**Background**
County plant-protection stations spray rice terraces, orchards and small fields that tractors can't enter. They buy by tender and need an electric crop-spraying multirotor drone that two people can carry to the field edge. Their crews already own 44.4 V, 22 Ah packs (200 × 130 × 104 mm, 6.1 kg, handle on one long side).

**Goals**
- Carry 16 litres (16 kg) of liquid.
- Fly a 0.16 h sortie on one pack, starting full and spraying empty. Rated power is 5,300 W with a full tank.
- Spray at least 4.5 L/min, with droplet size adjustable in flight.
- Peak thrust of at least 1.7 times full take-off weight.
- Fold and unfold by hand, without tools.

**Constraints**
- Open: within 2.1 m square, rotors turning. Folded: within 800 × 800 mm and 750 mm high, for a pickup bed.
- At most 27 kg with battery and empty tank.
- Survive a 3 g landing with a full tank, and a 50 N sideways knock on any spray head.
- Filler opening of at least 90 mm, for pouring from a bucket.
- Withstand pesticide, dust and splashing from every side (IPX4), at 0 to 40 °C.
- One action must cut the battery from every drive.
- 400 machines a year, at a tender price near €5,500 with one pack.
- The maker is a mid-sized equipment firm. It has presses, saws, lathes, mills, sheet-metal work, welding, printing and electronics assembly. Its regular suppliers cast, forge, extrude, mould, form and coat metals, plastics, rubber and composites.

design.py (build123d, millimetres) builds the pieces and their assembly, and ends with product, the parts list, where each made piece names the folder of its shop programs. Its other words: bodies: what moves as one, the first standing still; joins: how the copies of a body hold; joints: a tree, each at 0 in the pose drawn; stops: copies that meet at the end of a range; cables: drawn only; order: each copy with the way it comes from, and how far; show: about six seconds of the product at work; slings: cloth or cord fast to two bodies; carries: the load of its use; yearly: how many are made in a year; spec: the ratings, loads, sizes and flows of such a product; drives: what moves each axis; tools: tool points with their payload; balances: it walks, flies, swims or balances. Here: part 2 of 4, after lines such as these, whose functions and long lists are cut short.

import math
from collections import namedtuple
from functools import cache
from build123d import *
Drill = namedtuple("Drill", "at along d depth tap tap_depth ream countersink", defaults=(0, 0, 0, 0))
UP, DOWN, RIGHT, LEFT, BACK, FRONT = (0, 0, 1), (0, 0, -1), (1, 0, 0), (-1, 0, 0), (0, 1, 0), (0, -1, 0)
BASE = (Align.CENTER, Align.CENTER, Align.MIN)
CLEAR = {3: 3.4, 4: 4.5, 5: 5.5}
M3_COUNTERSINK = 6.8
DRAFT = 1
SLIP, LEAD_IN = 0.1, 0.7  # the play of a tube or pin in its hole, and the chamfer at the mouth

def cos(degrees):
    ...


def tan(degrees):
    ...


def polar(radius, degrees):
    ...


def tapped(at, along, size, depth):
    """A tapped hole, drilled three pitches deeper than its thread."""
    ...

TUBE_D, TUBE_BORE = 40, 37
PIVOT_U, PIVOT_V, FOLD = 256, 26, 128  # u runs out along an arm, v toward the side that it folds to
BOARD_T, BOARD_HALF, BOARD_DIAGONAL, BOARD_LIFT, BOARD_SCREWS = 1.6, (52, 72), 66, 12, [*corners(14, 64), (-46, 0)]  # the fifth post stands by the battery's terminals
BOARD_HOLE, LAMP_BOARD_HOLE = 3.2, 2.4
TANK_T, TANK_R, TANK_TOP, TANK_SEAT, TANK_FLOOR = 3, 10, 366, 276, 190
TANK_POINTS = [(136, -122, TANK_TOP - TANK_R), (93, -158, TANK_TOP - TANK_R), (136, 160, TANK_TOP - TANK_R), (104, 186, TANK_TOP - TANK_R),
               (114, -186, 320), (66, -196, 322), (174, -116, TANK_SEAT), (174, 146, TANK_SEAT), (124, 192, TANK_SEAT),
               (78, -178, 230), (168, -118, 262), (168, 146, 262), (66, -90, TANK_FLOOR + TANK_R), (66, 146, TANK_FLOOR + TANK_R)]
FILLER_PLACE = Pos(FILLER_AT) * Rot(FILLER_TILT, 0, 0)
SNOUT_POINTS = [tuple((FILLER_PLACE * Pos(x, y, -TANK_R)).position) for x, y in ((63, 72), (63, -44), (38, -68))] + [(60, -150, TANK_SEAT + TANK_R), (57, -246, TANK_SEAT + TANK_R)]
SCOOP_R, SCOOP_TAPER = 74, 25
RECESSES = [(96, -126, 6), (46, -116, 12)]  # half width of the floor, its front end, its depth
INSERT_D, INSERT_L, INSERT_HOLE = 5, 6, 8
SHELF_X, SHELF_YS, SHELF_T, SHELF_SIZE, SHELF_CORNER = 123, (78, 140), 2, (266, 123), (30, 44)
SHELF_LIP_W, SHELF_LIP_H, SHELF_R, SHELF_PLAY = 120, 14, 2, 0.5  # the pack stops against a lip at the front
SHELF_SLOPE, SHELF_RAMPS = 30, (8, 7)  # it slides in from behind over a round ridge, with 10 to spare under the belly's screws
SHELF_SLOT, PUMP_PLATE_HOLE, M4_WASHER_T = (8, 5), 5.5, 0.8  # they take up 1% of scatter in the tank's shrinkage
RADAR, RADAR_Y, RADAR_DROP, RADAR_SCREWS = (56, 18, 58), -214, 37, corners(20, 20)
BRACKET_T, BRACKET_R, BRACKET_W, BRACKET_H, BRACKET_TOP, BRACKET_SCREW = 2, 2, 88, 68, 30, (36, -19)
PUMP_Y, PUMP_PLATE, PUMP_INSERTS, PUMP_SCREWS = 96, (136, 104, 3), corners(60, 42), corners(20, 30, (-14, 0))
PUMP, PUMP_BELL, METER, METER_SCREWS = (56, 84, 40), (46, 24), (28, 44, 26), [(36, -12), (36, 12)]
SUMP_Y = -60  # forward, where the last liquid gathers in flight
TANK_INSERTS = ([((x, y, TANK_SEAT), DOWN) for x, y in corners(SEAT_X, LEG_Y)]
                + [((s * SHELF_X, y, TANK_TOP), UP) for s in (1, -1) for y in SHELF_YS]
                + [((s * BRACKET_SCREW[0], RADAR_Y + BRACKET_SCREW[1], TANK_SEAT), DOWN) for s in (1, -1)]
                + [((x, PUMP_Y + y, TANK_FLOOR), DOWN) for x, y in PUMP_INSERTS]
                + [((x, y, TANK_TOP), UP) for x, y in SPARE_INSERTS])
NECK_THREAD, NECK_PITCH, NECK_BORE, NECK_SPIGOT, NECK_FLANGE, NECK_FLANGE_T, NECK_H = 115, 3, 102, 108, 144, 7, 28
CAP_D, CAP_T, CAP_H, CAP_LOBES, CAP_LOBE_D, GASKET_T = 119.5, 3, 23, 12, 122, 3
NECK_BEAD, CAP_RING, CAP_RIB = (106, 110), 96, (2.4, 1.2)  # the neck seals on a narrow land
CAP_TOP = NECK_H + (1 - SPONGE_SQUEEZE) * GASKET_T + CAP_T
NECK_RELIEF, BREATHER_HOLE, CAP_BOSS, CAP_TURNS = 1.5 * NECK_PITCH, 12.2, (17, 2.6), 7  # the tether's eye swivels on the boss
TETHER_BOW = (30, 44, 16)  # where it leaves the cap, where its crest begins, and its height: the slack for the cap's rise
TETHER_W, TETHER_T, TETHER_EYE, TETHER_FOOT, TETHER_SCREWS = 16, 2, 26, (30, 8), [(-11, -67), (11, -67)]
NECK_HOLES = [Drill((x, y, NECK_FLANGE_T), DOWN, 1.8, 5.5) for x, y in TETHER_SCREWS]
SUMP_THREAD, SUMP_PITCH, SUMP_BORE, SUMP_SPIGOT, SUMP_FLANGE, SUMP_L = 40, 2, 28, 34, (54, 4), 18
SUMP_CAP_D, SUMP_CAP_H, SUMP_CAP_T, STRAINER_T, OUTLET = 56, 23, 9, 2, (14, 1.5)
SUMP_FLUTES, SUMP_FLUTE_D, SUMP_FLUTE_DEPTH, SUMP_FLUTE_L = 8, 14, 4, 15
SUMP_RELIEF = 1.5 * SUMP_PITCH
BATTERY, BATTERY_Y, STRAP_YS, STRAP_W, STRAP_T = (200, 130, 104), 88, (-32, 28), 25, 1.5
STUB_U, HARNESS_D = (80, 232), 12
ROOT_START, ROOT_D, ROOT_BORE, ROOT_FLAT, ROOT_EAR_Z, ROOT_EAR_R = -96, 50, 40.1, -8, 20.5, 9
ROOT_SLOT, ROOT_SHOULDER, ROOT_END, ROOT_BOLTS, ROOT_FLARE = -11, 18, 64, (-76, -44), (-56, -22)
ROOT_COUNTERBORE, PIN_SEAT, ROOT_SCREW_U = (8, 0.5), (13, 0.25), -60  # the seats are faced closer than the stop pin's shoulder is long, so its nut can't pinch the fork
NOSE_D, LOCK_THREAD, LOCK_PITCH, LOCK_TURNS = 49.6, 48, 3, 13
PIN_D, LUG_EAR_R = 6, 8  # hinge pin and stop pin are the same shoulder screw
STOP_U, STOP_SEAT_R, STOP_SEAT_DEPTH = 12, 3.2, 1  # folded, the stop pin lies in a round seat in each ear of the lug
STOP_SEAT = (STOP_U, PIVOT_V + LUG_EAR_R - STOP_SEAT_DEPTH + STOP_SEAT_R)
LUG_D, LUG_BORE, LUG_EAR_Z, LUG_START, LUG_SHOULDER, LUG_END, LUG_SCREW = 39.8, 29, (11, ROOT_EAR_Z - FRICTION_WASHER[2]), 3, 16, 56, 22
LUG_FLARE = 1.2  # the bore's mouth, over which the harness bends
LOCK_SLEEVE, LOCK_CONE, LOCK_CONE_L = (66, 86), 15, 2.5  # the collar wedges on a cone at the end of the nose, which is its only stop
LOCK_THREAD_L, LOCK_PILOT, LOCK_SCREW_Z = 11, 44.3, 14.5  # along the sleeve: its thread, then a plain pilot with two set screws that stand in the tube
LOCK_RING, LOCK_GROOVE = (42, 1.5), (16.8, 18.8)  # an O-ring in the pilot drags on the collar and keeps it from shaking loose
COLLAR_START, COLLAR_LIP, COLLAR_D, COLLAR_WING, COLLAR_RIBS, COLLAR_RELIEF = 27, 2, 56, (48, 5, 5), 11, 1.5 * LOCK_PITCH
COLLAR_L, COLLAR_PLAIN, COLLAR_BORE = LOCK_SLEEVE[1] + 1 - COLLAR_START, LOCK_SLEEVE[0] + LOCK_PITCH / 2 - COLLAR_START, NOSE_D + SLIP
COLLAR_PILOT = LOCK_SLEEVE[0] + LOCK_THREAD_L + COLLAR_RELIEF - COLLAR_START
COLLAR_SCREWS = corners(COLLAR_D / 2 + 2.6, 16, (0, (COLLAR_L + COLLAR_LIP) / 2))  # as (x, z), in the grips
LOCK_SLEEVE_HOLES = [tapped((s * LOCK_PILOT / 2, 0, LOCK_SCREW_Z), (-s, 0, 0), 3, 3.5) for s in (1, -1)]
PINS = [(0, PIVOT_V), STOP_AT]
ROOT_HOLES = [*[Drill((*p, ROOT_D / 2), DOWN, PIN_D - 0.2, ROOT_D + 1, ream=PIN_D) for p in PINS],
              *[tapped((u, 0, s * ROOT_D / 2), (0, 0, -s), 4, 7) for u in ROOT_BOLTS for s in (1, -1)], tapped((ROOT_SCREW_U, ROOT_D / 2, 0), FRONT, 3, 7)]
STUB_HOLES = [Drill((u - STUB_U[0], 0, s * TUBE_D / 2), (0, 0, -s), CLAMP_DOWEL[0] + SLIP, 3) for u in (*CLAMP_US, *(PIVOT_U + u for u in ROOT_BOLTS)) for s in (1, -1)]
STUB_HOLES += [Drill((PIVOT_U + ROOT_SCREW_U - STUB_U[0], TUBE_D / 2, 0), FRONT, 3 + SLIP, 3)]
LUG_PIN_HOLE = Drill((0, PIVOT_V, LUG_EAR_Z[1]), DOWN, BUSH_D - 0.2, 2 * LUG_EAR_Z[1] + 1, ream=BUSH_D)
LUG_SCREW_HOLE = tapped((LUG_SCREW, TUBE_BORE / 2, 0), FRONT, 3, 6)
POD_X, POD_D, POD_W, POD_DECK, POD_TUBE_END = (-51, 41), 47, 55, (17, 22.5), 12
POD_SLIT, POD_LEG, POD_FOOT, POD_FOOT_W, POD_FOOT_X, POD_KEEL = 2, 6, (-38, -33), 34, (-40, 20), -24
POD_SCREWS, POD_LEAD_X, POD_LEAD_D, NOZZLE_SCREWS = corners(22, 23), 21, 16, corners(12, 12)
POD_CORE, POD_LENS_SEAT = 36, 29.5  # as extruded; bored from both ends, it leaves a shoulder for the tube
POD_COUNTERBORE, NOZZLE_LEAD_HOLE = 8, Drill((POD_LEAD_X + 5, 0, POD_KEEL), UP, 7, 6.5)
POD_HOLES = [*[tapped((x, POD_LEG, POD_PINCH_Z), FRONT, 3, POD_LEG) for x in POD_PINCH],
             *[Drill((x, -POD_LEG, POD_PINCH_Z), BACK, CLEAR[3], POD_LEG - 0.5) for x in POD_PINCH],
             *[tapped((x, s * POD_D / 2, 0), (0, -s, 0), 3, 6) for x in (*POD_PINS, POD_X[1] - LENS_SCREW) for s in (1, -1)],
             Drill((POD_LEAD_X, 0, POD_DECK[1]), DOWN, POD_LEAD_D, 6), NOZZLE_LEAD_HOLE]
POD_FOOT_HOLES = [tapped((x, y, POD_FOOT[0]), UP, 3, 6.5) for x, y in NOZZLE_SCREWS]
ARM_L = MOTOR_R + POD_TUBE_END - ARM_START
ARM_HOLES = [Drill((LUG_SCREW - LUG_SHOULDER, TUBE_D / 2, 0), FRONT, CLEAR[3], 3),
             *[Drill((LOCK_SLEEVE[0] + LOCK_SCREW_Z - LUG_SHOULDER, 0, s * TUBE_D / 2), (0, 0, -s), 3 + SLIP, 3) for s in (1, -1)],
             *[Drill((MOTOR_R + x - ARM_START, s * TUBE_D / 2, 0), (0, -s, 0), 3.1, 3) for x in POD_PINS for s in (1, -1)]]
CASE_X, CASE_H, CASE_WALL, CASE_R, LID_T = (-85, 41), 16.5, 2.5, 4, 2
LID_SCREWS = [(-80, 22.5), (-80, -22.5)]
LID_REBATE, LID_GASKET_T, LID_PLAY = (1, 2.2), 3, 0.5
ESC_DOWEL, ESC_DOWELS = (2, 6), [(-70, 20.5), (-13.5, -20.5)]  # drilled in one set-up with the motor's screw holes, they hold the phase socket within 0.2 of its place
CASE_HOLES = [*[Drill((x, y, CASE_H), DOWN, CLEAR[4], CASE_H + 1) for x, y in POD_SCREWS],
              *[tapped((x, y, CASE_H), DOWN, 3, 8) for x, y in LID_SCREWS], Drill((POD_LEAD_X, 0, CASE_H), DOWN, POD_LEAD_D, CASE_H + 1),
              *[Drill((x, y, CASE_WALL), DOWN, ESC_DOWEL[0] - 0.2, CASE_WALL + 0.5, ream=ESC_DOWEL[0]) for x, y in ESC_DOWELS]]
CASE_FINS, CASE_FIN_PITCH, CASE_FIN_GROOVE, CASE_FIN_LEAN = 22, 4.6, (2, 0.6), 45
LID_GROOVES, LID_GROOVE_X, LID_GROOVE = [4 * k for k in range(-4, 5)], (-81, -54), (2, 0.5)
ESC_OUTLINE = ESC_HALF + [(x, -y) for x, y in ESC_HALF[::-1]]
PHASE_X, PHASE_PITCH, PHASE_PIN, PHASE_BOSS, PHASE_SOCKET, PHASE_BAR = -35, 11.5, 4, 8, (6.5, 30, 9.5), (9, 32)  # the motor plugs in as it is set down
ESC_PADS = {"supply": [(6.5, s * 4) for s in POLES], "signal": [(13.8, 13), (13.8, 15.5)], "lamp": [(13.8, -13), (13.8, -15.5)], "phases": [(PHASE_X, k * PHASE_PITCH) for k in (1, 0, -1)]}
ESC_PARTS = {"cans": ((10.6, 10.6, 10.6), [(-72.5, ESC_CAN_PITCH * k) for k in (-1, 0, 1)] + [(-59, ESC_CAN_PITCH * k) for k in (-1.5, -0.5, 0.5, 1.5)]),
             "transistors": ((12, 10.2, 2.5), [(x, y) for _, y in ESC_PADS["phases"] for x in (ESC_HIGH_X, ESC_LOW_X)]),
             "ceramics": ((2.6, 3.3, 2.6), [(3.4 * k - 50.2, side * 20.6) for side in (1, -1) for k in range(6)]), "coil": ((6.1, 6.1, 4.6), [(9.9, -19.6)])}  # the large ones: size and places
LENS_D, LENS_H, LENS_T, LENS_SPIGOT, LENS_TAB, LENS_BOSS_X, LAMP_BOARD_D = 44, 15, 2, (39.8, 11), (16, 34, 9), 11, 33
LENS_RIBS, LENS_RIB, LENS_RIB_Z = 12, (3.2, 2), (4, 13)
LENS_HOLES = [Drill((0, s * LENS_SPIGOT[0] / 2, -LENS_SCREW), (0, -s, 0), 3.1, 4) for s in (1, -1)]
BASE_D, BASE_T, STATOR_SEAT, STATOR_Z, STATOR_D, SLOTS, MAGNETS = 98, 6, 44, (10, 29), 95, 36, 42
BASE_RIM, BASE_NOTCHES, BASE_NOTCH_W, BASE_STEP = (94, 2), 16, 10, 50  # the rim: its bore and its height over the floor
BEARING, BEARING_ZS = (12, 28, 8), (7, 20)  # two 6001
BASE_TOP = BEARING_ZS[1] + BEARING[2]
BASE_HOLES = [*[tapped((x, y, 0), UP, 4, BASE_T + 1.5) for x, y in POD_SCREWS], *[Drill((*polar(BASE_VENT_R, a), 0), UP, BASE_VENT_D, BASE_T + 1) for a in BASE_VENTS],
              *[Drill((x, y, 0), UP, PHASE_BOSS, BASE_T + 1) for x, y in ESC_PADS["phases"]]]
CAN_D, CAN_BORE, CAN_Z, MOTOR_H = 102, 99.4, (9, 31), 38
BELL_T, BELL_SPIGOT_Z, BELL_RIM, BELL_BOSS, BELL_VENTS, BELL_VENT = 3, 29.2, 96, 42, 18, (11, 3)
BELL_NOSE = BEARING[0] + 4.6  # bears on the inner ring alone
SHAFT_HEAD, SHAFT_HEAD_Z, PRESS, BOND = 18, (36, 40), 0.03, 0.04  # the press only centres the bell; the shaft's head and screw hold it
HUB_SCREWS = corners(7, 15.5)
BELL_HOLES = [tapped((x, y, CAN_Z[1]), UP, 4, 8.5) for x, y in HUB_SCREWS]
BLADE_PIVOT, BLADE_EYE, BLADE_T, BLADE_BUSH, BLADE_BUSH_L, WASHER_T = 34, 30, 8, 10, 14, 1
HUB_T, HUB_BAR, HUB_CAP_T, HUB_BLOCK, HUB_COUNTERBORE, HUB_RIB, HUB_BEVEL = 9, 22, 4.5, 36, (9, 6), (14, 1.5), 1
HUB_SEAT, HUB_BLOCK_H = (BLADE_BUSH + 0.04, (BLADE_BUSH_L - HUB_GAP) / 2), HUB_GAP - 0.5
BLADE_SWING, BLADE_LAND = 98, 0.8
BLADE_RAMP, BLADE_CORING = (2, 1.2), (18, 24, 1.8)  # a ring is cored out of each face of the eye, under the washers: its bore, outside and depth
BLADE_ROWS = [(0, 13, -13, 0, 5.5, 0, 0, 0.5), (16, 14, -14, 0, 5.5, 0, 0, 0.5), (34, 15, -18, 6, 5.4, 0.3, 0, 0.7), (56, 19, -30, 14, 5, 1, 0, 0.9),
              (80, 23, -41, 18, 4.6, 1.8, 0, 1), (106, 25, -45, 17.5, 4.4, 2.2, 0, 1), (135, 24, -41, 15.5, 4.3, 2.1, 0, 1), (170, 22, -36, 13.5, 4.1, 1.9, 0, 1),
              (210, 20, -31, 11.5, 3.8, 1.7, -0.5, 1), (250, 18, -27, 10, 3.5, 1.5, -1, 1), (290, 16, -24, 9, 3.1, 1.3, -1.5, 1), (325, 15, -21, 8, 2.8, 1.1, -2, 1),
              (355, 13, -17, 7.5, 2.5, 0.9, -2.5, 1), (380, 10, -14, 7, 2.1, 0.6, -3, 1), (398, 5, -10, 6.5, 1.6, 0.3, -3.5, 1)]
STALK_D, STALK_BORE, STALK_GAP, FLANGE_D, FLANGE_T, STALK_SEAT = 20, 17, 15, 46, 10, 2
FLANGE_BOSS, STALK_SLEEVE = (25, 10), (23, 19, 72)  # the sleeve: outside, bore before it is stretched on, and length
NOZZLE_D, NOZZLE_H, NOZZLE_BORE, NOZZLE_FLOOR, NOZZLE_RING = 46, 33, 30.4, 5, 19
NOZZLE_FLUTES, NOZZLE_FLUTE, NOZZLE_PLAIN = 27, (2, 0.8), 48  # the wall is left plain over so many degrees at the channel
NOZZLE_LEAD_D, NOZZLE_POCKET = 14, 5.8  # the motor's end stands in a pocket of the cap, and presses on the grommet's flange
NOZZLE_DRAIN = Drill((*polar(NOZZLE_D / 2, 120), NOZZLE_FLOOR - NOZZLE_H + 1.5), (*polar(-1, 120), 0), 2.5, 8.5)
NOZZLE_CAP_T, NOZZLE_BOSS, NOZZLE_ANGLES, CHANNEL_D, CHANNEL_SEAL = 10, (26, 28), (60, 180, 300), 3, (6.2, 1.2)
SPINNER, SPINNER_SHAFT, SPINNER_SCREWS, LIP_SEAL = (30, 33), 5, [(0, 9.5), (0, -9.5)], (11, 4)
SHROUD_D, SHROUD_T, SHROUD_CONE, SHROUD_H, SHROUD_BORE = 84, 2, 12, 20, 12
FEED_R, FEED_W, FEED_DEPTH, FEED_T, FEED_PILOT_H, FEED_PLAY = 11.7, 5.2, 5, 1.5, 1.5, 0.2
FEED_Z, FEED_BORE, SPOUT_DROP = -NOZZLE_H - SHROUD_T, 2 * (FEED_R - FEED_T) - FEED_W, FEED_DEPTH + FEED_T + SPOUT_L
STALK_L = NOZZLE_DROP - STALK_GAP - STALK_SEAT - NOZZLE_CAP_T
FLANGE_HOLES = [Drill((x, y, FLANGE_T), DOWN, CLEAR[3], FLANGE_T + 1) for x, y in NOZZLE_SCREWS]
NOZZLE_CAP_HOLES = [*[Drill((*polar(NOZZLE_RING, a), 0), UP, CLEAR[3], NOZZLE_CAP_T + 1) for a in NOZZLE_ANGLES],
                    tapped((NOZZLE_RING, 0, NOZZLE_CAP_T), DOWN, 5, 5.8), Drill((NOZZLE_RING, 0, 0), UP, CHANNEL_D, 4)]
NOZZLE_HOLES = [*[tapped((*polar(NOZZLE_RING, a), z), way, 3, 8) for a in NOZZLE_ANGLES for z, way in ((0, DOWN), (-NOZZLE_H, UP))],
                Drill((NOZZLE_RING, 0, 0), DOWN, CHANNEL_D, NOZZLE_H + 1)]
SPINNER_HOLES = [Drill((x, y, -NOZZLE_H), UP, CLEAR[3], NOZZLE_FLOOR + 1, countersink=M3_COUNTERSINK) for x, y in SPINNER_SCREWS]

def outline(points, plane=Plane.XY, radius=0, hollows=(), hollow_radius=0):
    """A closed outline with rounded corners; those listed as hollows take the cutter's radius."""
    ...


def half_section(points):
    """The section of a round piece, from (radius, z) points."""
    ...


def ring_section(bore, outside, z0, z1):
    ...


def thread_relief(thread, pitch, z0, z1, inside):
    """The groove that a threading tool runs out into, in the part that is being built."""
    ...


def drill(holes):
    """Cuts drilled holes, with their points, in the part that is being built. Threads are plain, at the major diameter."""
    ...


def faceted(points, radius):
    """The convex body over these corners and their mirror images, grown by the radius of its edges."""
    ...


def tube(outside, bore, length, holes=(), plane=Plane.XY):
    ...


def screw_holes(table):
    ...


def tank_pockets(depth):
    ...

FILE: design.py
@cache
def tank_skin(depth):
    """The closed body that lies this deep under the tank's outside."""
    with BuildPart() as skin:
        add(faceted(TANK_POINTS, TANK_R - depth))
        with BuildPart(Plane(FILLER_PLACE).offset(-depth), mode=Mode.SUBTRACT):
            Cone(SCOOP_R + depth * 0.6, SCOOP_R + depth * 0.6 + 40 * tan(SCOOP_TAPER), 40, align=BASE)
        add(faceted(SNOUT_POINTS, TANK_R - depth))
        for half, front, deep in RECESSES:
            floor = TANK_TOP - deep + TANK_R
            add(faceted([(half + f, y - f, floor + f) for y in (front, 260) for f in (0, 12)], TANK_R + depth), mode=Mode.SUBTRACT)
        add(tank_pockets(depth), mode=Mode.SUBTRACT)
        for at, out in TANK_INSERTS:
            with BuildPart(Plane(at, z_dir=-Vector(out)).offset(-1), mode=Mode.SUBTRACT) as boss:
                Cylinder(INSERT_D / 2 + depth, INSERT_HOLE + 1 + depth, align=BASE)
                if depth:
                    fillet(boss.edges().filter_by(GeomType.CIRCLE).sort_by(Axis(at, -Vector(out)))[-1], depth)
    return skin.part


@cache
def make_tank():
    with BuildPart() as tank:
        add(tank_skin(0))
        add(tank_skin(TANK_T), mode=Mode.SUBTRACT)
        for mouth, d in ((FILLER_PLACE, NECK_SPIGOT), (Pos(0, SUMP_Y, TANK_FLOOR), SUMP_SPIGOT)):
            with Locations(mouth):
                Cylinder(d / 2 + 0.1, 4 * TANK_T, mode=Mode.SUBTRACT)
    return tank.part


NECK_PROFILE = [(NECK_BORE / 2, -TANK_T), (NECK_SPIGOT / 2 - 0.5, -TANK_T), (NECK_SPIGOT / 2, 0.5 - TANK_T), (NECK_SPIGOT / 2, 0), (NECK_FLANGE / 2, 0), (NECK_FLANGE / 2, NECK_FLANGE_T - 1.5),
                (NECK_FLANGE / 2 - 1.5, NECK_FLANGE_T), (NECK_THREAD / 2, NECK_FLANGE_T), (NECK_THREAD / 2, NECK_H - 2.5), (NECK_BEAD[1] / 2, NECK_H), (NECK_BEAD[0] / 2, NECK_H), (NECK_BORE / 2, NECK_H - 2)]


@cache
def make_filler_neck():
    with BuildPart() as neck:
        revolve(half_section(NECK_PROFILE), Axis.Z)
        thread_relief(NECK_THREAD, NECK_PITCH, NECK_FLANGE_T, NECK_FLANGE_T + NECK_RELIEF, inside=False)
        drill(NECK_HOLES)
    return neck.part


@cache
def make_filler_cap(threaded=True):
    """Its top on z = 0. Unthreaded, it is the moulding."""
    mouth = NECK_THREAD / 2 if threaded else NECK_THREAD / 2 - 0.6 * NECK_PITCH
    with BuildPart() as cap:
        with BuildSketch(Plane.XY.offset(-CAP_H)):
            Circle(CAP_D / 2 + CAP_H * tan(DRAFT) / 2)
        extrude(amount=CAP_H, taper=DRAFT)
        fillet(cap.edges().group_by(Axis.Z)[-1], 2)
        with BuildSketch(Plane.XY.offset(-CAP_H)):
            with PolarLocations(CAP_LOBE_D / 2 - 14, CAP_LOBES):
                Circle(14)
        extrude(amount=CAP_H - 3, taper=DRAFT)
        lean = 0 if threaded else (CAP_H - CAP_T) * tan(0.6)
        revolve(half_section([(0, -CAP_H), (mouth, -CAP_H), (mouth - lean, -CAP_T), (0, -CAP_T)]), Axis.Z, mode=Mode.SUBTRACT)
        with BuildSketch():
            Circle((CAP_RING + CAP_RIB[0]) / 2)
            Circle((CAP_RING - CAP_RIB[0]) / 2, mode=Mode.SUBTRACT)
            with PolarLocations(32, 3, start_angle=0, angular_range=270):
                SlotOverall(34, CAP_RIB[0])
        extrude(amount=CAP_RIB[1])
        Cone(CAP_BOSS[0] / 2, CAP_BOSS[0] / 2 - 0.1, CAP_BOSS[1], align=BASE)
        if threaded:
            thread_relief(NECK_THREAD, NECK_PITCH, -CAP_T - NECK_RELIEF, -CAP_T, inside=True)
        Cylinder(BREATHER_HOLE / 2, 2 * CAP_H, mode=Mode.SUBTRACT)
    return cap.part


@cache
def make_cap_gasket():  # closed-cell EPDM sponge; it snaps behind the cap's thread
    return tube(NECK_THREAD - 0.6, NECK_BORE, GASKET_T)


def tether_side():
    """All that lies under the tether, from the side, as (y, z) over the filler's seat."""
    (rise, crest, high), front, toe = TETHER_BOW, -CAP_LOBE_D / 2 - 1, TETHER_SCREWS[0][1] - TETHER_FOOT[1]
    bow = [(-rise, CAP_TOP), (-crest, CAP_TOP + high), (front, CAP_TOP + high)]
    with BuildSketch() as side:
        add(outline([(toe, 0), (TETHER_EYE, 0), (TETHER_EYE, CAP_TOP), *bow, (front - 0.4, NECK_FLANGE_T), (toe, NECK_FLANGE_T)]))
        for corner in bow:
            fillet(side.vertices().sort_by_distance(corner)[0], 8)
    return side.sketch


@cache
def make_tether():
    with BuildPart() as tether:
        with BuildSketch(Plane.YZ):
            add(tether_side())
            offset(amount=TETHER_T)
            add(tether_side(), mode=Mode.SUBTRACT)
        extrude(amount=TETHER_EYE, both=True)
        with BuildSketch():
            Circle(TETHER_EYE / 2)
            Rectangle(TETHER_W, -TETHER_SCREWS[0][1], align=(Align.CENTER, Align.MAX))
            with Locations((0, TETHER_SCREWS[0][1] - 0.3)):
                RectangleRounded(TETHER_FOOT[0], TETHER_FOOT[1] - 2.6, 2)
            screw_holes({CAP_BOSS[0] + 0.6: [(0, 0)], 2.4: TETHER_SCREWS})
        extrude(amount=2 * CAP_TOP, mode=Mode.INTERSECT)
    return tether.part


SUMP_PROFILE = [(SUMP_BORE / 2, -SUMP_L), (SUMP_THREAD / 2 - 1, -SUMP_L), (SUMP_THREAD / 2, 1 - SUMP_L), (SUMP_THREAD / 2, -SUMP_FLANGE[1]), (SUMP_FLANGE[0] / 2, -SUMP_FLANGE[1]),
                (SUMP_FLANGE[0] / 2, 0), (SUMP_SPIGOT / 2, 0), (SUMP_SPIGOT / 2, TANK_T - 0.5), (SUMP_SPIGOT / 2 - 0.5, TANK_T), (SUMP_BORE / 2, TANK_T)]
SUMP_CAP_PROFILE = [(OUTLET[0] / 2, 0), (SUMP_CAP_D / 2 - 2, 0), (SUMP_CAP_D / 2, 2), (SUMP_CAP_D / 2, SUMP_CAP_H), (SUMP_THREAD / 2, SUMP_CAP_H), (SUMP_THREAD / 2, SUMP_CAP_T), (OUTLET[0] / 2, SUMP_CAP_T)]


@cache
def make_sump_boss():
    with BuildPart() as boss:
        revolve(half_section(SUMP_PROFILE), Axis.Z)
        thread_relief(SUMP_THREAD, SUMP_PITCH, -SUMP_FLANGE[1] - SUMP_RELIEF, -SUMP_FLANGE[1], inside=False)
    return boss.part


@cache
def make_sump_cap():
    with BuildPart() as cap:
        revolve(half_section(SUMP_CAP_PROFILE), Axis.Z)
        thread_relief(SUMP_THREAD, SUMP_PITCH, SUMP_CAP_T, SUMP_CAP_T + SUMP_RELIEF, inside=True)
        with PolarLocations((SUMP_CAP_D + SUMP_FLUTE_D) / 2 - SUMP_FLUTE_DEPTH, SUMP_FLUTES):
            Cylinder(SUMP_FLUTE_D / 2, SUMP_FLUTE_L, align=BASE, mode=Mode.SUBTRACT)
    return cap.part


STRAP_SLOTS = [(s * (BATTERY[0] / 2 + STRAP_T / 2), y) for s in (1, -1) for y in STRAP_YS]
SHELF_KNEE = BATTERY[1] / 2 + SHELF_PLAY - SHELF_R  # where the bends begin


def battery_plate_floor():
    """About the middle of the pack, out to the two bends."""
    (x, y), (dx, dy) = (v / 2 for v in SHELF_SIZE), SHELF_CORNER
    with BuildSketch() as floor:
        add(outline([(x, y), (-x, y), (-x, dy - y), (dx - x, -y), (x - dx, -y), (x, dy - y)], radius=8))
        Rectangle(SHELF_LIP_W, 2 * SHELF_KNEE)
        with Locations(*STRAP_SLOTS):
            SlotOverall(STRAP_W + 6, 4, rotation=90, mode=Mode.SUBTRACT)
        with GridLocations(20, 54, 9, 2):
            SlotOverall(46, 12, rotation=90, mode=Mode.SUBTRACT)
        with Locations(*[(s * SHELF_X, y - BATTERY_Y) for s in (1, -1) for y in SHELF_YS]):
            SlotOverall(*SHELF_SLOT, mode=Mode.SUBTRACT)
    return floor.sketch


def battery_plate_ridge():
    """The middle line of the sheet behind the pack, as (y, z)."""
    middle = SHELF_R + SHELF_T / 2
    foot, crest = middle * tan(SHELF_SLOPE / 2), middle * tan(SHELF_SLOPE)
    knee = Vector(SHELF_KNEE + foot, SHELF_T / 2)
    top = knee + Vector(polar(foot + SHELF_RAMPS[0] + crest, SHELF_SLOPE))
    with BuildLine() as line:
        FilletPolyline(knee - Vector(SHELF_T, 0), knee, top, top + Vector(polar(crest + SHELF_RAMPS[1], -SHELF_SLOPE)), radius=middle)
    return line.line


@cache
def make_battery_plate():
    with BuildPart() as plate:
        extrude(battery_plate_floor(), SHELF_T)
        with BuildSketch(Plane.YZ), Locations((-SHELF_KNEE, SHELF_T + SHELF_R)):
            Circle(SHELF_R + SHELF_T)
            Circle(SHELF_R, mode=Mode.SUBTRACT)
            Rectangle(10, 10, align=(Align.MAX, Align.MAX), mode=Mode.INTERSECT)
            with Locations((-SHELF_R - SHELF_T / 2, 0)):
                Rectangle(SHELF_T, SHELF_LIP_H - SHELF_R, align=(Align.CENTER, Align.MIN))
        with BuildSketch(Plane.YZ):
            trace(battery_plate_ridge(), SHELF_T)
        extrude(amount=SHELF_LIP_W / 2, both=True)
    return plate.part


PUMP_PLATE_HOLES = [Drill((x, y, PUMP_PLATE[2]), DOWN, CLEAR[3], PUMP_PLATE[2] + 1, countersink=M3_COUNTERSINK) for x, y in PUMP_SCREWS + METER_SCREWS]


@cache
def make_pump_plate(countersunk=True):
    with BuildPart() as plate:
        with BuildSketch():
            RectangleRounded(*PUMP_PLATE[:2], 8)
            with Locations((-14, 0)):
                RectangleRounded(24, 44, 8, mode=Mode.SUBTRACT)
            screw_holes({PUMP_PLATE_HOLE: PUMP_INSERTS})
        extrude(amount=PUMP_PLATE[2])
        drill(PUMP_PLATE_HOLES if countersunk else [])
    return plate.part


def radar_bracket_face():
    """The upright of the bracket, seen from the front, with the tank's pad on y = 0."""
    with BuildSketch() as face:
        add(outline([(s * x, y) for s in (1, -1) for x, y in [(BRACKET_W / 2, -BRACKET_T - BRACKET_R), (BRACKET_W / 2, 8 - BRACKET_H), (BRACKET_W / 2 - 8, -BRACKET_H)][::s]]))
        with Locations(*[(s * BRACKET_SCREW[0], -RADAR_DROP - 6) for s in (1, -1)]):
            SlotOverall(24, 5, rotation=90, mode=Mode.SUBTRACT)
        screw_holes({CLEAR[3]: [(x, y - RADAR_DROP) for x, y in RADAR_SCREWS]})
    return face.sketch


def radar_bracket_top():
    """Its flange, seen from above, with the upright's front on y = 0."""
    with BuildSketch() as top:
        with Locations((0, -BRACKET_R)):
            Rectangle(BRACKET_W, BRACKET_TOP - BRACKET_R, align=(Align.CENTER, Align.MAX))
        fillet(top.vertices().group_by(Axis.Y)[0], 6)
        screw_holes({CLEAR[4]: [(s * BRACKET_SCREW[0], BRACKET_SCREW[1]) for s in (1, -1)]})
    return top.sketch


@cache
def make_radar_bracket():
    with BuildPart() as bracket:
        extrude(Plane.XZ * radar_bracket_face(), BRACKET_T, dir=BACK)
        extrude(radar_bracket_top(), BRACKET_T, dir=DOWN)
        knee = outline([(s * BRACKET_W / 2, y) for s, y in ((1, -BRACKET_T), (1, 0), (-1, 0), (-1, -BRACKET_T))], Plane.XZ.offset(BRACKET_R))
        revolve(knee, Axis((0, -BRACKET_R, -BRACKET_T - BRACKET_R), LEFT), 90)
    return bracket.part


# ================================================================ arms
@cache
def make_arm_stub():
    return tube(TUBE_D, TUBE_BORE, STUB_U[1] - STUB_U[0], STUB_HOLES, Plane.YZ)


@cache
def make_arm_tube():
    return tube(TUBE_D, TUBE_BORE, ARM_L, ARM_HOLES, Plane.YZ)


def eared_ring(outside, bore, back, reach, ear_z):
    """A ring with two flat ears toward +v: the section of both halves of the hinge."""
    with BuildSketch() as section:
        Circle(outside / 2)
        with Locations(*[((back + reach) / 2, s * sum(ear_z) / 2) for s in (1, -1)]):
            Rectangle(reach - back, ear_z[1] - ear_z[0])
        fillet([v for v in section.vertices() if v.X > 0 and abs(abs(v.Y) - ear_z[0]) < 0.01 and v.X < reach - 1], 1.5)
        Circle(bore / 2, mode=Mode.SUBTRACT)
    return section.sketch


def hinge_root_section(bore=ROOT_BORE):
    return eared_ring(ROOT_D - 0.1, bore, ROOT_FLAT, PIVOT_V + ROOT_EAR_R, (ROOT_EAR_Z, ROOT_D / 2))


def hinge_root_plan():
    reach, side = PIVOT_V + ROOT_EAR_R, ROOT_D / 2 + 1
    with BuildSketch() as plan:
        add(outline([(ROOT_START, -side), (ROOT_END, -side), (ROOT_END, 0), (ROOT_EAR_R, 0), (ROOT_EAR_R, reach), (ROOT_FLARE[1], reach), (ROOT_FLARE[0], ROOT_D / 2 + 0.2), (ROOT_START, ROOT_D / 2 + 0.2)]))
        for corner, radius in (((ROOT_EAR_R, 0), 6.5), ((ROOT_EAR_R, reach), ROOT_EAR_R), ((ROOT_FLARE[0], ROOT_D / 2), 20)):
            fillet(plan.vertices().sort_by_distance(corner)[0], radius)
    return plan.sketch


ROOT_NOSE = [(NOSE_D / 2 - LOCK_CONE_L * tan(LOCK_CONE), ROOT_END), (NOSE_D / 2, ROOT_END - LOCK_CONE_L), (NOSE_D / 2, ROOT_SHOULDER), (45, ROOT_SHOULDER)]


@cache
def make_hinge_root():
    with BuildPart() as root:
        extrude(Plane.YZ.offset(ROOT_START) * hinge_root_section(), ROOT_END - ROOT_START)
        revolve(outline([(u, r) for r, u in ROOT_NOSE] + [(ROOT_END, 45)]), Axis.X, mode=Mode.SUBTRACT)
        revolve(outline([(ROOT_START, ROOT_BORE / 2 + 0.6), (ROOT_START + 0.7, ROOT_BORE / 2 - 0.1), (ROOT_START, ROOT_BORE / 2 - 0.1)]), Axis.X, mode=Mode.SUBTRACT)
        extrude(hinge_root_plan(), ROOT_D, both=True, mode=Mode.INTERSECT)
        with BuildSketch(Plane.XZ):  # the lug swings out between the ears
            with Locations((ROOT_SLOT + 30, 0)):
                RectangleRounded(60, 2 * ROOT_EAR_Z, 5.5)
        extrude(amount=-ROOT_D, mode=Mode.SUBTRACT)
        for (d, deep), points in ((ROOT_COUNTERBORE, [(u, 0) for u in ROOT_BOLTS]), (PIN_SEAT, PINS)):
            with Locations(*[(u, v, s * ROOT_D / 2) for u, v in points for s in (1, -1)]):
                Cylinder(d / 2, 2 * deep, mode=Mode.SUBTRACT)
        drill(ROOT_HOLES)
    return root.part


def hinge_lug_section():
    """As extruded, with stock on the outer faces of the ears."""
    return eared_ring(LUG_D, LUG_BORE, 2, PIVOT_V + LUG_EAR_R, (LUG_EAR_Z[0], LUG_EAR_Z[1] + 1.2))


def hinge_lug_plan():
    reach, heel = PIVOT_V + LUG_EAR_R, 8
    with BuildSketch() as plan:
        add(outline([(LUG_START, -LUG_D), (LUG_END, -LUG_D), (LUG_END, reach), (-LUG_EAR_R, reach), (-LUG_EAR_R, PIVOT_V - 6), (LUG_START, heel)]))
        for corner, radius in (((-LUG_EAR_R, reach), LUG_EAR_R), ((-LUG_EAR_R, PIVOT_V - 6), LUG_EAR_R), ((LUG_START, heel), 6.5)):
            fillet(plan.vertices().sort_by_distance(corner)[0], radius)
    return plan.sketch


LUG_PLUG = [(TUBE_BORE / 2 - 0.85, LUG_END), (TUBE_BORE / 2 - 0.05, LUG_END - 0.8), (TUBE_BORE / 2 - 0.05, LUG_SHOULDER), (45, LUG_SHOULDER)]
LUG_MOUTH = [(LUG_BORE / 2 + LUG_FLARE, -LUG_EAR_R), (LUG_BORE / 2 + LUG_FLARE, LUG_START), (LUG_BORE / 2 - 0.1, LUG_START + 2 * LUG_FLARE)]


@cache
def make_hinge_lug():
    with BuildPart() as lug:
        extrude(Plane.YZ.offset(-LUG_EAR_R) * hinge_lug_section(), LUG_END + LUG_EAR_R)
        revolve(outline([(u, r) for r, u in LUG_PLUG] + [(LUG_END, 45)]), Axis.X, mode=Mode.SUBTRACT)
        revolve(outline([(-LUG_EAR_R, 0), *((u, r) for r, u in LUG_MOUTH), (LUG_MOUTH[-1][1], 0)]), Axis.X, mode=Mode.SUBTRACT)
        extrude(hinge_lug_plan(), LUG_EAR_Z[1], both=True, mode=Mode.INTERSECT)
        with Locations(STOP_SEAT):
            Cylinder(STOP_SEAT_R, LUG_D, mode=Mode.SUBTRACT)
        drill([LUG_PIN_HOLE, LUG_SCREW_HOLE])
    return lug.part


LOCK_SLEEVE_L = LOCK_SLEEVE[1] - LOCK_SLEEVE[0]
LOCK_SLEEVE_PROFILE = [(ROOT_BORE / 2, 0), (LOCK_THREAD / 2 - 1.5, 0), (LOCK_THREAD / 2, 1.5), (LOCK_THREAD / 2, LOCK_THREAD_L), (LOCK_PILOT / 2, LOCK_THREAD_L + (LOCK_THREAD - LOCK_PILOT) / 2),
                       (LOCK_PILOT / 2, LOCK_SLEEVE_L - 0.4), (LOCK_PILOT / 2 - 0.4, LOCK_SLEEVE_L), (ROOT_BORE / 2 + 0.5, LOCK_SLEEVE_L), (ROOT_BORE / 2, LOCK_SLEEVE_L - 0.5)]


@cache
def make_lock_sleeve():
    with BuildPart() as sleeve:
        revolve(half_section(LOCK_SLEEVE_PROFILE), Axis.Z)
        revolve(ring_section(LOCK_RING[0], LOCK_THREAD, *LOCK_GROOVE), Axis.Z, mode=Mode.SUBTRACT)
        drill(LOCK_SLEEVE_HOLES)
    return sleeve.part

def collar_bore(thread, stock=0):
    """From the mouth in: the plain bore that closes over the root's nose, the cone that wedges it, a lead-in, the thread, the pilot's seat, and the lip."""
    plain, lead, lean = COLLAR_BORE / 2 - stock, LOCK_THREAD / 2 + 0.3, tan(0.6) * bool(stock)
    cone = [(r - stock, ROOT_END - LOCK_CONE_L - COLLAR_START + (NOSE_D / 2 - r) / tan(LOCK_CONE)) for r in (plain + stock - lean * COLLAR_PLAIN, lead)]
    core = [(lead - stock - 4 * lean, COLLAR_PLAIN), (thread / 2 - stock, COLLAR_PLAIN + lead - thread / 2)]
    minor, seat = LOCK_THREAD / 2 - 0.54 * LOCK_PITCH, (LOCK_PILOT + SLIP) / 2
    steps = [*[(thread / 2, COLLAR_PILOT)] * (thread == LOCK_THREAD), (minor, COLLAR_PILOT), (seat, COLLAR_PILOT + 1), (seat, COLLAR_L)]
    return [(plain + 0.8, 0), (plain, 0.8), *cone, *core, *((r - stock - lean * (z - COLLAR_PLAIN), z) for r, z in steps),
            (TUBE_D / 2 + 0.3, COLLAR_L), (TUBE_D / 2 + 0.3, COLLAR_L + COLLAR_LIP)]


@cache
def collar_core(threaded):
    bore = collar_bore(LOCK_THREAD) if threaded else collar_bore(LOCK_THREAD - 1.08 * LOCK_PITCH, 0.2)
    with BuildPart() as core:
        revolve(half_section([(0, 0), *bore, (0, COLLAR_L + COLLAR_LIP)]), Axis.Z)
    return core.part


@cache
def make_lock_collar(threaded=True):
    """Along z from its mouth, with the two grips toward x. Unthreaded, it is the moulding."""
    length, (grip_l, grip_h, grip_t) = COLLAR_L + COLLAR_LIP, COLLAR_WING
    grooves = []
    for z in range(7, 7 + 5 * COLLAR_RIBS, 5):
        deep = 1 if z > COLLAR_PLAIN - 3 else 0.5  # cored out over the thread
        grooves += [(COLLAR_D / 2, z), (COLLAR_D / 2 - deep, z + 0.4), (COLLAR_D / 2 - deep, z + 3), (COLLAR_D / 2, z + 3.4)]
    with BuildPart() as collar:
        revolve(half_section([(0, 0), (COLLAR_D / 2, 0), *grooves, (COLLAR_D / 2, length - 1), (COLLAR_D / 2 - 1, length), (0, length)]), Axis.Z)
        with BuildSketch(Plane.XZ):
            with Locations((0, length / 2)):
                RectangleRounded(COLLAR_D + 2 * grip_h, grip_l, 3)
            screw_holes({1.8: COLLAR_SCREWS})
        extrude(amount=grip_t / 2, both=True)
        add(collar_core(threaded), mode=Mode.SUBTRACT)
        if threaded:
            thread_relief(LOCK_THREAD, LOCK_PITCH, COLLAR_PILOT - COLLAR_RELIEF, COLLAR_PILOT, inside=True)
    return collar.part


# ================================================================ power pod
def pod_clamp_section():
    with BuildSketch() as section:
        Circle(POD_D / 2)
        for width, (z0, z1) in ((POD_W, POD_DECK), (2 * POD_LEG, (POD_FOOT[0], 0)), (POD_FOOT_W, POD_FOOT)):
            with Locations((0, (z0 + z1) / 2)):
                Rectangle(width, z1 - z0)
        with Locations((0, POD_DECK[1])):
            Rectangle(POD_W, 5, align=(Align.CENTER, Align.MIN), mode=Mode.SUBTRACT)
        fillet([v for v in section.vertices() if abs(v.X) > 1 and abs(v.Y) > 1], 0.8)
        Circle(POD_CORE / 2, mode=Mode.SUBTRACT)
    return section.sketch


def pod_seat(d, mouth, floor):
    """A bore from one end of the pod, as (radius, x)."""
    return [(d / 2 + LEAD_IN, mouth), (d / 2, mouth + math.copysign(LEAD_IN, floor - mouth)), (d / 2, floor), (POD_CORE / 2 - 0.1, floor)]


POD_SEATS = [pod_seat(TUBE_D + SLIP, POD_X[0], POD_TUBE_END), pod_seat(TUBE_D, POD_X[1], POD_LENS_SEAT)]


@cache
def make_pod_clamp():
    with BuildPart() as clamp:
        extrude(Plane.YZ.offset(POD_X[0]) * pod_clamp_section(), POD_X[1] - POD_X[0])
        for seat in POD_SEATS:
            revolve(outline([(x, r) for r, x in seat] + [(seat[0][1], seat[-1][0])]), Axis.X, mode=Mode.SUBTRACT)
        Box(3 * POD_D, POD_SLIT, POD_D, align=(Align.CENTER, Align.CENTER, Align.MAX), mode=Mode.SUBTRACT)
        for x, side, z in ((POD_FOOT_X[1], Align.MIN, POD_KEEL), (POD_FOOT_X[0], Align.MAX, POD_FOOT[1] + 1)):
            with Locations((x, 0, z)):
                Box(40, POD_W, 20, align=(side, Align.CENTER, Align.MAX), mode=Mode.SUBTRACT)
        with Locations(*[(x, y, POD_DECK[0]) for x, y in POD_SCREWS]):
            Cylinder(POD_COUNTERBORE / 2, POD_D, align=(Align.CENTER, Align.CENTER, Align.MAX), mode=Mode.SUBTRACT)
            Cylinder(CLEAR[4] / 2, POD_D, mode=Mode.SUBTRACT)
        drill(POD_HOLES + POD_FOOT_HOLES)
    return clamp.part


def case_outline(inset=0):
    with BuildSketch() as sketch:
        with Locations((sum(CASE_X) / 2, 0)):
            RectangleRounded(CASE_X[1] - CASE_X[0] - 2 * inset, POD_W - 2 * inset, CASE_R)
    return sketch.sketch


def case_room(out=0):
    """A long room, and two bays between the screws."""
    start, end, (screw_x, screw_y), boss = CASE_X[0] + CASE_WALL, CASE_X[1] - CASE_WALL, POD_SCREWS[0], 4.5
    bays = [(LID_SCREWS[0][0] + boss, -screw_x - boss), (boss - screw_x, screw_x - boss)]
    with BuildSketch() as room:
        for (x0, x1), half in [((start, end), screw_y - boss), *((bay, POD_W / 2 - CASE_WALL) for bay in bays)]:
            with Locations(((x0 + x1) / 2, 0)):
                RectangleRounded(x1 - x0 + 2 * out, 2 * (half + out), 4.5 + out)
    return room.sketch


@cache
def make_controller_case():
    with BuildPart() as case:
        extrude(case_outline(), CASE_H)
        extrude(Plane.XY.offset(CASE_WALL) * case_room(), CASE_H, mode=Mode.SUBTRACT)
        extrude(Plane.XY.offset(CASE_H) * case_room(LID_REBATE[0]), -LID_REBATE[1], mode=Mode.SUBTRACT)
        for side in (1, -1):  # slanting cooling ribs
            with BuildSketch(Plane.XZ.offset(side * POD_W / 2)):
                with Locations((sum(CASE_X) / 2, CASE_H / 2)), GridLocations(CASE_FIN_PITCH, 1, CASE_FINS, 1):
                    Rectangle(2 * CASE_H, CASE_FIN_GROOVE[0], rotation=side * CASE_FIN_LEAN)
            extrude(amount=CASE_FIN_GROOVE[1], both=True, mode=Mode.SUBTRACT)
        drill(CASE_HOLES)
    return case.part


@cache
def make_speed_controller():  # the bare board
    with BuildPart() as board:
        with BuildSketch():
            add(outline(ESC_OUTLINE))
            screw_holes({ESC_DOWEL[0] + SLIP: ESC_DOWELS})
        extrude(amount=BOARD_T)
    return board.part


def can_window():
    """Round the controller's cans, which stand higher than the resin."""
    (can, _, _), cans = ESC_PARTS["cans"]
    ends = [(x, max(y for row, y in cans if row == x)) for x in sorted({x for x, _ in cans})]
    with BuildSketch() as window:
        add(outline([*((x, -y) for x, y in ends), *ends[::-1]]))
        offset(amount=can / 2 + 0.3)
    return window.sketch


@cache
def make_lid_gasket():  # closed-cell EPDM sponge
    with BuildPart() as gasket:
        with BuildSketch():
            add(case_room(LID_REBATE[0] - SLIP))
            add(can_window(), mode=Mode.SUBTRACT)
            screw_holes({PHASE_PIN - 0.4: ESC_PADS["phases"]})
        extrude(amount=LID_GASKET_T)
    return gasket.part


@cache
def make_controller_lid(ribbed=True):
    with BuildPart() as lid:
        with BuildSketch():
            add(case_outline())
            with Locations((PHASE_X, 0)):
                SlotOverall(PHASE_BAR[1] + 2 * LID_PLAY, PHASE_BAR[0] + 2 * LID_PLAY, rotation=90, mode=Mode.SUBTRACT)
            screw_holes({CLEAR[4]: POD_SCREWS, CLEAR[3]: LID_SCREWS})
        extrude(amount=LID_T)
        if ribbed:
            with BuildSketch(Plane.XY.offset(LID_T)), Locations(*[(sum(LID_GROOVE_X) / 2, y) for y in LID_GROOVES]):
                SlotCenterToCenter(LID_GROOVE_X[1] - LID_GROOVE_X[0], LID_GROOVE[0])
            extrude(amount=-LID_GROOVE[1], mode=Mode.SUBTRACT)
    return lid.part


def motor_base_profile():
    """The turned blank; the mill sinks its floor and notches its rim."""
    seat, (low, high), top = (BEARING[1] - 0.02) / 2, BEARING_ZS, BASE_TOP
    hub, step, rim = STATOR_SEAT / 2 - 0.03, BASE_STEP / 2, BASE_T + BASE_RIM[1]
    return [(seat + 0.5, 0), (BASE_D / 2 - 2, 0), (BASE_D / 2, 2), (BASE_D / 2, rim), (step, rim), (step, STATOR_Z[0]), (hub, STATOR_Z[0]), (hub, top - 0.6), (hub - 0.6, top),
            (seat + 0.5, top), (seat, top - 0.5), (seat, high), (seat - 1.5, high), (seat - 1.5, low + BEARING[2]), (seat, low + BEARING[2]), (seat, 0.5)]


@cache
def make_motor_base():
    with BuildPart() as base:
        revolve(half_section(motor_base_profile()), Axis.Z)
        revolve(ring_section(BASE_STEP, BASE_RIM[0], BASE_T, STATOR_Z[0]), Axis.Z, mode=Mode.SUBTRACT)
        with Locations((0, 0, BASE_T)), PolarLocations(BASE_RIM[0] / 2, BASE_NOTCHES):
            Box(8, BASE_NOTCH_W, BASE_RIM[1], align=BASE, mode=Mode.SUBTRACT)
        drill(BASE_HOLES)
    return base.part


CAN_PROFILE = [(CAN_BORE / 2, CAN_Z[0]), (CAN_D / 2, CAN_Z[0]), (CAN_D / 2, CAN_Z[1]), (CAN_BORE / 2 + 0.3, CAN_Z[1]), (CAN_BORE / 2, CAN_Z[1] - 0.3)]


@cache
def make_motor_can():
    with BuildPart() as can:
        revolve(half_section(CAN_PROFILE), Axis.Z)
    return can.part


def motor_bell_profile():
    """The turned blank; the mill hollows it and cuts the vents."""
    bore, spigot = BEARING[0] / 2, (CAN_BORE - BOND) / 2
    return [(bore, BASE_TOP), (BELL_NOSE / 2, BASE_TOP), (BELL_NOSE / 2, BELL_SPIGOT_Z), (spigot - 0.3, BELL_SPIGOT_Z), (spigot, BELL_SPIGOT_Z + 0.3), (spigot, CAN_Z[1]), (CAN_D / 2, CAN_Z[1]),
            (CAN_D / 2, MOTOR_H - 1), (CAN_D / 2 - 1, MOTOR_H), (SHAFT_HEAD / 2 + 0.1, MOTOR_H), (SHAFT_HEAD / 2 + 0.1, SHAFT_HEAD_Z[0]), (bore + 0.4, SHAFT_HEAD_Z[0]), (bore, SHAFT_HEAD_Z[0] - 0.4)]


@cache
def make_motor_bell():
    with BuildPart() as bell:
        revolve(half_section(motor_bell_profile()), Axis.Z)
        revolve(ring_section(BELL_BOSS, BELL_RIM, 0, MOTOR_H - BELL_T), Axis.Z, mode=Mode.SUBTRACT)
        revolve(ring_section(BELL_NOSE, BELL_BOSS + 1, 0, CAN_Z[1]), Axis.Z, mode=Mode.SUBTRACT)
        with PolarLocations(CAN_BORE / 2, BELL_VENTS):
            Box(12, BELL_VENT[0], CAN_Z[1] + BELL_VENT[1], align=BASE, mode=Mode.SUBTRACT)
        drill(BELL_HOLES)
    return bell.part


SHAFT_END = BEARING_ZS[0] + 0.8  # it ends inside the lower bearing, so that the washer clamps the rings at any tolerance
SHAFT_PROFILE = [(0, SHAFT_END), (BEARING[0] / 2 - 0.5, SHAFT_END), (BEARING[0] / 2, SHAFT_END + 0.5), (BEARING[0] / 2, BASE_TOP + 0.2), ((BEARING[0] + PRESS) / 2, BASE_TOP + 0.7),
                 ((BEARING[0] + PRESS) / 2, SHAFT_HEAD_Z[0]), (SHAFT_HEAD / 2 - 0.02, SHAFT_HEAD_Z[0]), (SHAFT_HEAD / 2 - 0.02, SHAFT_HEAD_Z[1] - 0.5), (SHAFT_HEAD / 2 - 0.52, SHAFT_HEAD_Z[1]), (0, SHAFT_HEAD_Z[1])]
SHAFT_HOLE = tapped((0, 0, SHAFT_END), UP, 4, 11)


@cache
def make_motor_shaft():
    with BuildPart() as shaft:
        revolve(half_section(SHAFT_PROFILE), Axis.Z)
        drill([SHAFT_HOLE])
    return shaft.part


BLADE_PIVOTS = [(BLADE_PIVOT, 0), (-BLADE_PIVOT, 0)]


def hub_outline(pad):
    with BuildSketch() as sketch:
        Rectangle(2 * BLADE_PIVOT, HUB_BAR)
        with Locations(*BLADE_PIVOTS):
            Circle(BLADE_EYE / 2)
        if pad:
            Circle(pad / 2)
        fillet([v for v in sketch.vertices() if abs(abs(v.Y) - HUB_BAR / 2) < 0.01], 4.2)
    return sketch.sketch


@cache
def make_hub_plate():
    with BuildPart() as plate:
        extrude(hub_outline(BELL_BOSS), HUB_T)
        with BuildSketch():
            with Locations(*HUB_SCREWS):
                Circle(CLEAR[4] / 2)
            with Locations(*BLADE_PIVOTS):
                Circle(CLEAR[5] / 2)
            Circle(SHAFT_HEAD / 2)
        extrude(amount=HUB_T, mode=Mode.SUBTRACT)
        with Locations(*BLADE_PIVOTS):
            Cylinder(HUB_COUNTERBORE[0] / 2, HUB_COUNTERBORE[1], align=BASE, mode=Mode.SUBTRACT)
            with Locations((0, 0, HUB_T - HUB_SEAT[1])):
                Cylinder(HUB_SEAT[0] / 2, HUB_SEAT[1], align=BASE, mode=Mode.SUBTRACT)
    return plate.part


@cache
def make_hub_cap():
    with BuildPart() as cap:
        extrude(hub_outline(0), HUB_CAP_T - HUB_RIB[1])
        chamfer(cap.edges().group_by(Axis.Z)[-1], HUB_BEVEL)
        with BuildSketch():
            SlotCenterToCenter(2 * BLADE_PIVOT, HUB_RIB[0])
        extrude(amount=HUB_CAP_T)
        with BuildSketch():
            Rectangle(HUB_BLOCK, HUB_BAR)
        extrude(amount=-HUB_BLOCK_H)
        with Locations(*BLADE_PIVOTS):
            Cylinder(CLEAR[5] / 2, 2 * HUB_CAP_T, mode=Mode.SUBTRACT)
            Cylinder(HUB_SEAT[0] / 2, HUB_SEAT[1], align=BASE, mode=Mode.SUBTRACT)
    return cap.part


def blade_points(row, hand, side):
    """Points across the blade from its leading edge: on its top (side 1) or its underside (-1)."""
    x, lead, trail, angle, thick, camber, droop, tail = row
    fullest = 0.5 / (0.5 + tail)
    points = []
    for k in range(11):
        s = (1 - cos(18 * k)) / 2
        y = lead + (trail - lead) * s
        shape = (s / fullest) ** 0.5 * ((1 - s) / (1 - fullest)) ** tail
        points.append(Vector(x, hand * y, droop + y * tan(angle) + 4 * camber * s * (1 - s) + side * (BLADE_LAND + (thick - BLADE_LAND) * shape) / 2))
    return points


def blade_section(row, hand):
    top, under = blade_points(row, hand, 1), blade_points(row, hand, -1)[::-1]
    steps = list(range(len(top)))
    return Face(Wire([Edge.make_spline(top, parameters=steps), Edge.make_line(top[-1], under[0]), Edge.make_spline(under, parameters=steps), Edge.make_line(under[-1], top[0])]))


def blade_loft(hand):
    with BuildPart() as part:
        loft([blade_section(row, hand) for row in BLADE_ROWS])
    return part.part


def blade(hand):
    with BuildPart() as part:
        add(blade_loft(hand))
        r, z, (run, fall) = BLADE_EYE / 2, BLADE_T / 2, BLADE_RAMP
        eye = [(0, -z), (r - run, -z), (r, fall - z), (r, z - fall), (r - run, z), (0, z)]  # it ramps down to the shank, so that no step notches it
        revolve(outline(eye, Plane.XZ.rotated((0, 0, 135))), Axis.Z)
        Cylinder(BLADE_BUSH / 2 + 0.1, 2 * BLADE_T, mode=Mode.SUBTRACT)
        for s in (1, -1):
            revolve(ring_section(*BLADE_CORING[:2], s * (BLADE_T / 2 - BLADE_CORING[2]), s * BLADE_T), Axis.Z, mode=Mode.SUBTRACT)
    return part.part


@cache
def make_blade_ccw():
    return blade(1)


@cache
def make_blade_cw():
    return blade(-1)


@cache
def lens_room():
    spigot, deep = LENS_SPIGOT[0] / 2 - LENS_T, LENS_SPIGOT[1]
    with BuildPart() as room:
        revolve(half_section([(0, -deep), (spigot, -deep), (spigot - 0.2, 8), (spigot - 1.5, LENS_H - LENS_T), (9, LENS_H - LENS_T), (7, LENS_H), (0, LENS_H)]), Axis.Z)
        with BuildSketch():
            with Locations((LENS_D / 2 + 4.5, 0)):
                RectangleRounded(LENS_TAB[1] - LENS_D / 2 - LENS_T - 1, LENS_TAB[0] - 2 * LENS_T, 2)
        extrude(amount=LENS_TAB[2] - LENS_T, taper=DRAFT)
        with Locations(*[(s * LENS_BOSS_X, 0, 0) for s in (1, -1)]):
            Cone(2.3, 2.5, LENS_H, align=BASE, mode=Mode.SUBTRACT)
            Cylinder(0.9, 6, align=BASE)
    return room.part


@cache
def make_lamp_lens(holes=True):
    """Along z from the end of the pod, its tab toward x."""
    spigot, deep = LENS_SPIGOT[0] / 2, LENS_SPIGOT[1]
    with BuildPart() as lens:
        revolve(half_section([(0, -deep), (spigot - 0.15, -deep), (spigot, 0), (LENS_D / 2, 0), (LENS_D / 2 - 0.3, 4), (spigot + 0.4, 9), (spigot - 1.5, LENS_H), (10, LENS_H), (8, LENS_H + 2), (0, LENS_H + 2)]), Axis.Z)
        with BuildSketch():
            with Locations((LENS_TAB[1] / 2, 0)):
                RectangleRounded(LENS_TAB[1], LENS_TAB[0], 4)
        extrude(amount=LENS_TAB[2] + 0.5, taper=DRAFT)
        with BuildSketch(Plane.XY.offset(LENS_RIB_Z[0])):
            with PolarLocations(spigot, LENS_RIBS, start_angle=180 / LENS_RIBS):
                Rectangle(*LENS_RIB)
        extrude(amount=LENS_RIB_Z[1] - LENS_RIB_Z[0], taper=DRAFT)
        add(lens_room(), mode=Mode.SUBTRACT)
        drill(LENS_HOLES if holes else [])
    return lens.part


@cache
def make_lamp_board():
    with BuildPart() as board:
        with BuildSketch():
            Circle(LAMP_BOARD_D / 2)
            screw_holes({LAMP_BOARD_HOLE: [(s * LENS_BOSS_X, 0) for s in (1, -1)]})
        extrude(amount=BOARD_T)
    return board.part


# ================================================================ nozzle
FLANGE_PROFILE = [(STALK_D / 2 + 0.55, -FLANGE_BOSS[1]), (FLANGE_BOSS[0] / 2 - 0.5, -FLANGE_BOSS[1]), (FLANGE_BOSS[0] / 2, 0.5 - FLANGE_BOSS[1]), (FLANGE_BOSS[0] / 2, 0),
                  (FLANGE_D / 2 - 1, 0), (FLANGE_D / 2, 1), (FLANGE_D / 2, FLANGE_T - 1), (FLANGE_D / 2 - 1, FLANGE_T), (STALK_BORE / 2, FLANGE_T),
                  (STALK_BORE / 2, FLANGE_T - STALK_SEAT), (STALK_D / 2 + 0.05, FLANGE_T - STALK_SEAT), (STALK_D / 2 + 0.05, 0.5 - FLANGE_BOSS[1])]
NOZZLE_CAP_PROFILE = [(NOZZLE_LEAD_D / 2, NOZZLE_POCKET), (NOZZLE_BORE / 2, NOZZLE_POCKET), (NOZZLE_BORE / 2, 0.3), (NOZZLE_BORE / 2 + 0.3, 0), (NOZZLE_D / 2, 0),
                      (NOZZLE_D / 2, NOZZLE_CAP_T - 0.5), (NOZZLE_D / 2 - 0.5, NOZZLE_CAP_T), (NOZZLE_BOSS[0] / 2, NOZZLE_CAP_T), (NOZZLE_BOSS[0] / 2, NOZZLE_BOSS[1] - 1.5),
                      (NOZZLE_BOSS[0] / 2 - 1.5, NOZZLE_BOSS[1]), (STALK_D / 2 + 0.55, NOZZLE_BOSS[1]), (STALK_D / 2 + 0.05, NOZZLE_BOSS[1] - 0.5), (STALK_D / 2 + 0.05, NOZZLE_CAP_T), (NOZZLE_LEAD_D / 2, NOZZLE_CAP_T)]
NOZZLE_ROOM = [(NOZZLE_BORE / 2 + 0.3, 0), (NOZZLE_BORE / 2, -0.3), (NOZZLE_BORE / 2, NOZZLE_FLOOR - NOZZLE_H), (LIP_SEAL[0] / 2, NOZZLE_FLOOR - NOZZLE_H), (LIP_SEAL[0] / 2, -NOZZLE_H)]


@cache
def make_stalk():
    return tube(STALK_D, STALK_BORE, STALK_L)


@cache
def make_stalk_flange():
    with BuildPart() as flange:
        revolve(half_section(FLANGE_PROFILE), Axis.Z)
        drill(FLANGE_HOLES)
    return flange.part


@cache
def make_nozzle_cap():
    with BuildPart() as cap:
        revolve(half_section(NOZZLE_CAP_PROFILE), Axis.Z)
        drill(NOZZLE_CAP_HOLES)
    return cap.part


def nozzle_section():
    with BuildSketch() as section:
        Circle(NOZZLE_D / 2)
        with PolarLocations(NOZZLE_D / 2, NOZZLE_FLUTES, NOZZLE_PLAIN / 2, 360 - NOZZLE_PLAIN, endpoint=True):
            RectangleRounded(2 * NOZZLE_FLUTE[1], NOZZLE_FLUTE[0], 0.5, mode=Mode.SUBTRACT)
    return section.sketch


@cache
def make_nozzle_body():
    with BuildPart() as body:
        extrude(nozzle_section(), -NOZZLE_H)
        revolve(half_section([(0, 0), *NOZZLE_ROOM, (0, -NOZZLE_H)]), Axis.Z, mode=Mode.SUBTRACT)
        with Locations((NOZZLE_RING, 0, 0), (NOZZLE_RING, 0, -NOZZLE_H)):
            Cylinder(CHANNEL_SEAL[0] / 2, 2 * CHANNEL_SEAL[1], mode=Mode.SUBTRACT)
        drill([*NOZZLE_HOLES, *SPINNER_HOLES, NOZZLE_DRAIN])
    return body.part


SHROUD_ROOM = [(0, -SHROUD_H), (SHROUD_D / 2 - SHROUD_T, -SHROUD_H), (SHROUD_D / 2 - SHROUD_T - 0.3, -SHROUD_CONE - 1.1), (NOZZLE_D / 2 + 0.4, -SHROUD_T), (0, -SHROUD_T)]


@cache
def make_nozzle_shroud():
    with BuildPart() as shroud:
        revolve(half_section([(0, -SHROUD_H), (SHROUD_D / 2, -SHROUD_H), (SHROUD_D / 2 - 0.3, -SHROUD_CONE), (NOZZLE_D / 2 + 1, 0), (0, 0)]), Axis.Z)
        revolve(half_section(SHROUD_ROOM), Axis.Z, mode=Mode.SUBTRACT)
        with Locations((0, 0, -SHROUD_T - FEED_PILOT_H)):  # a collar centres the feed ring, and a nipple clocks it
            Cylinder((FEED_BORE - FEED_PLAY) / 2, FEED_PILOT_H, align=BASE)
            with Locations((NOZZLE_RING, 0, 0)):
                Cylinder((FEED_W - FEED_PLAY) / 2, FEED_PILOT_H, align=BASE)
        with BuildSketch():
            for d, points in {SHROUD_BORE: [(0, 0)], CHANNEL_D: [(NOZZLE_RING, 0)], CLEAR[3]: [polar(NOZZLE_RING, a) for a in NOZZLE_ANGLES]}.items():
                with Locations(*points):
                    Circle(d / 2)
        extrude(amount=-SHROUD_T - FEED_PILOT_H, mode=Mode.SUBTRACT)
    return shroud.part
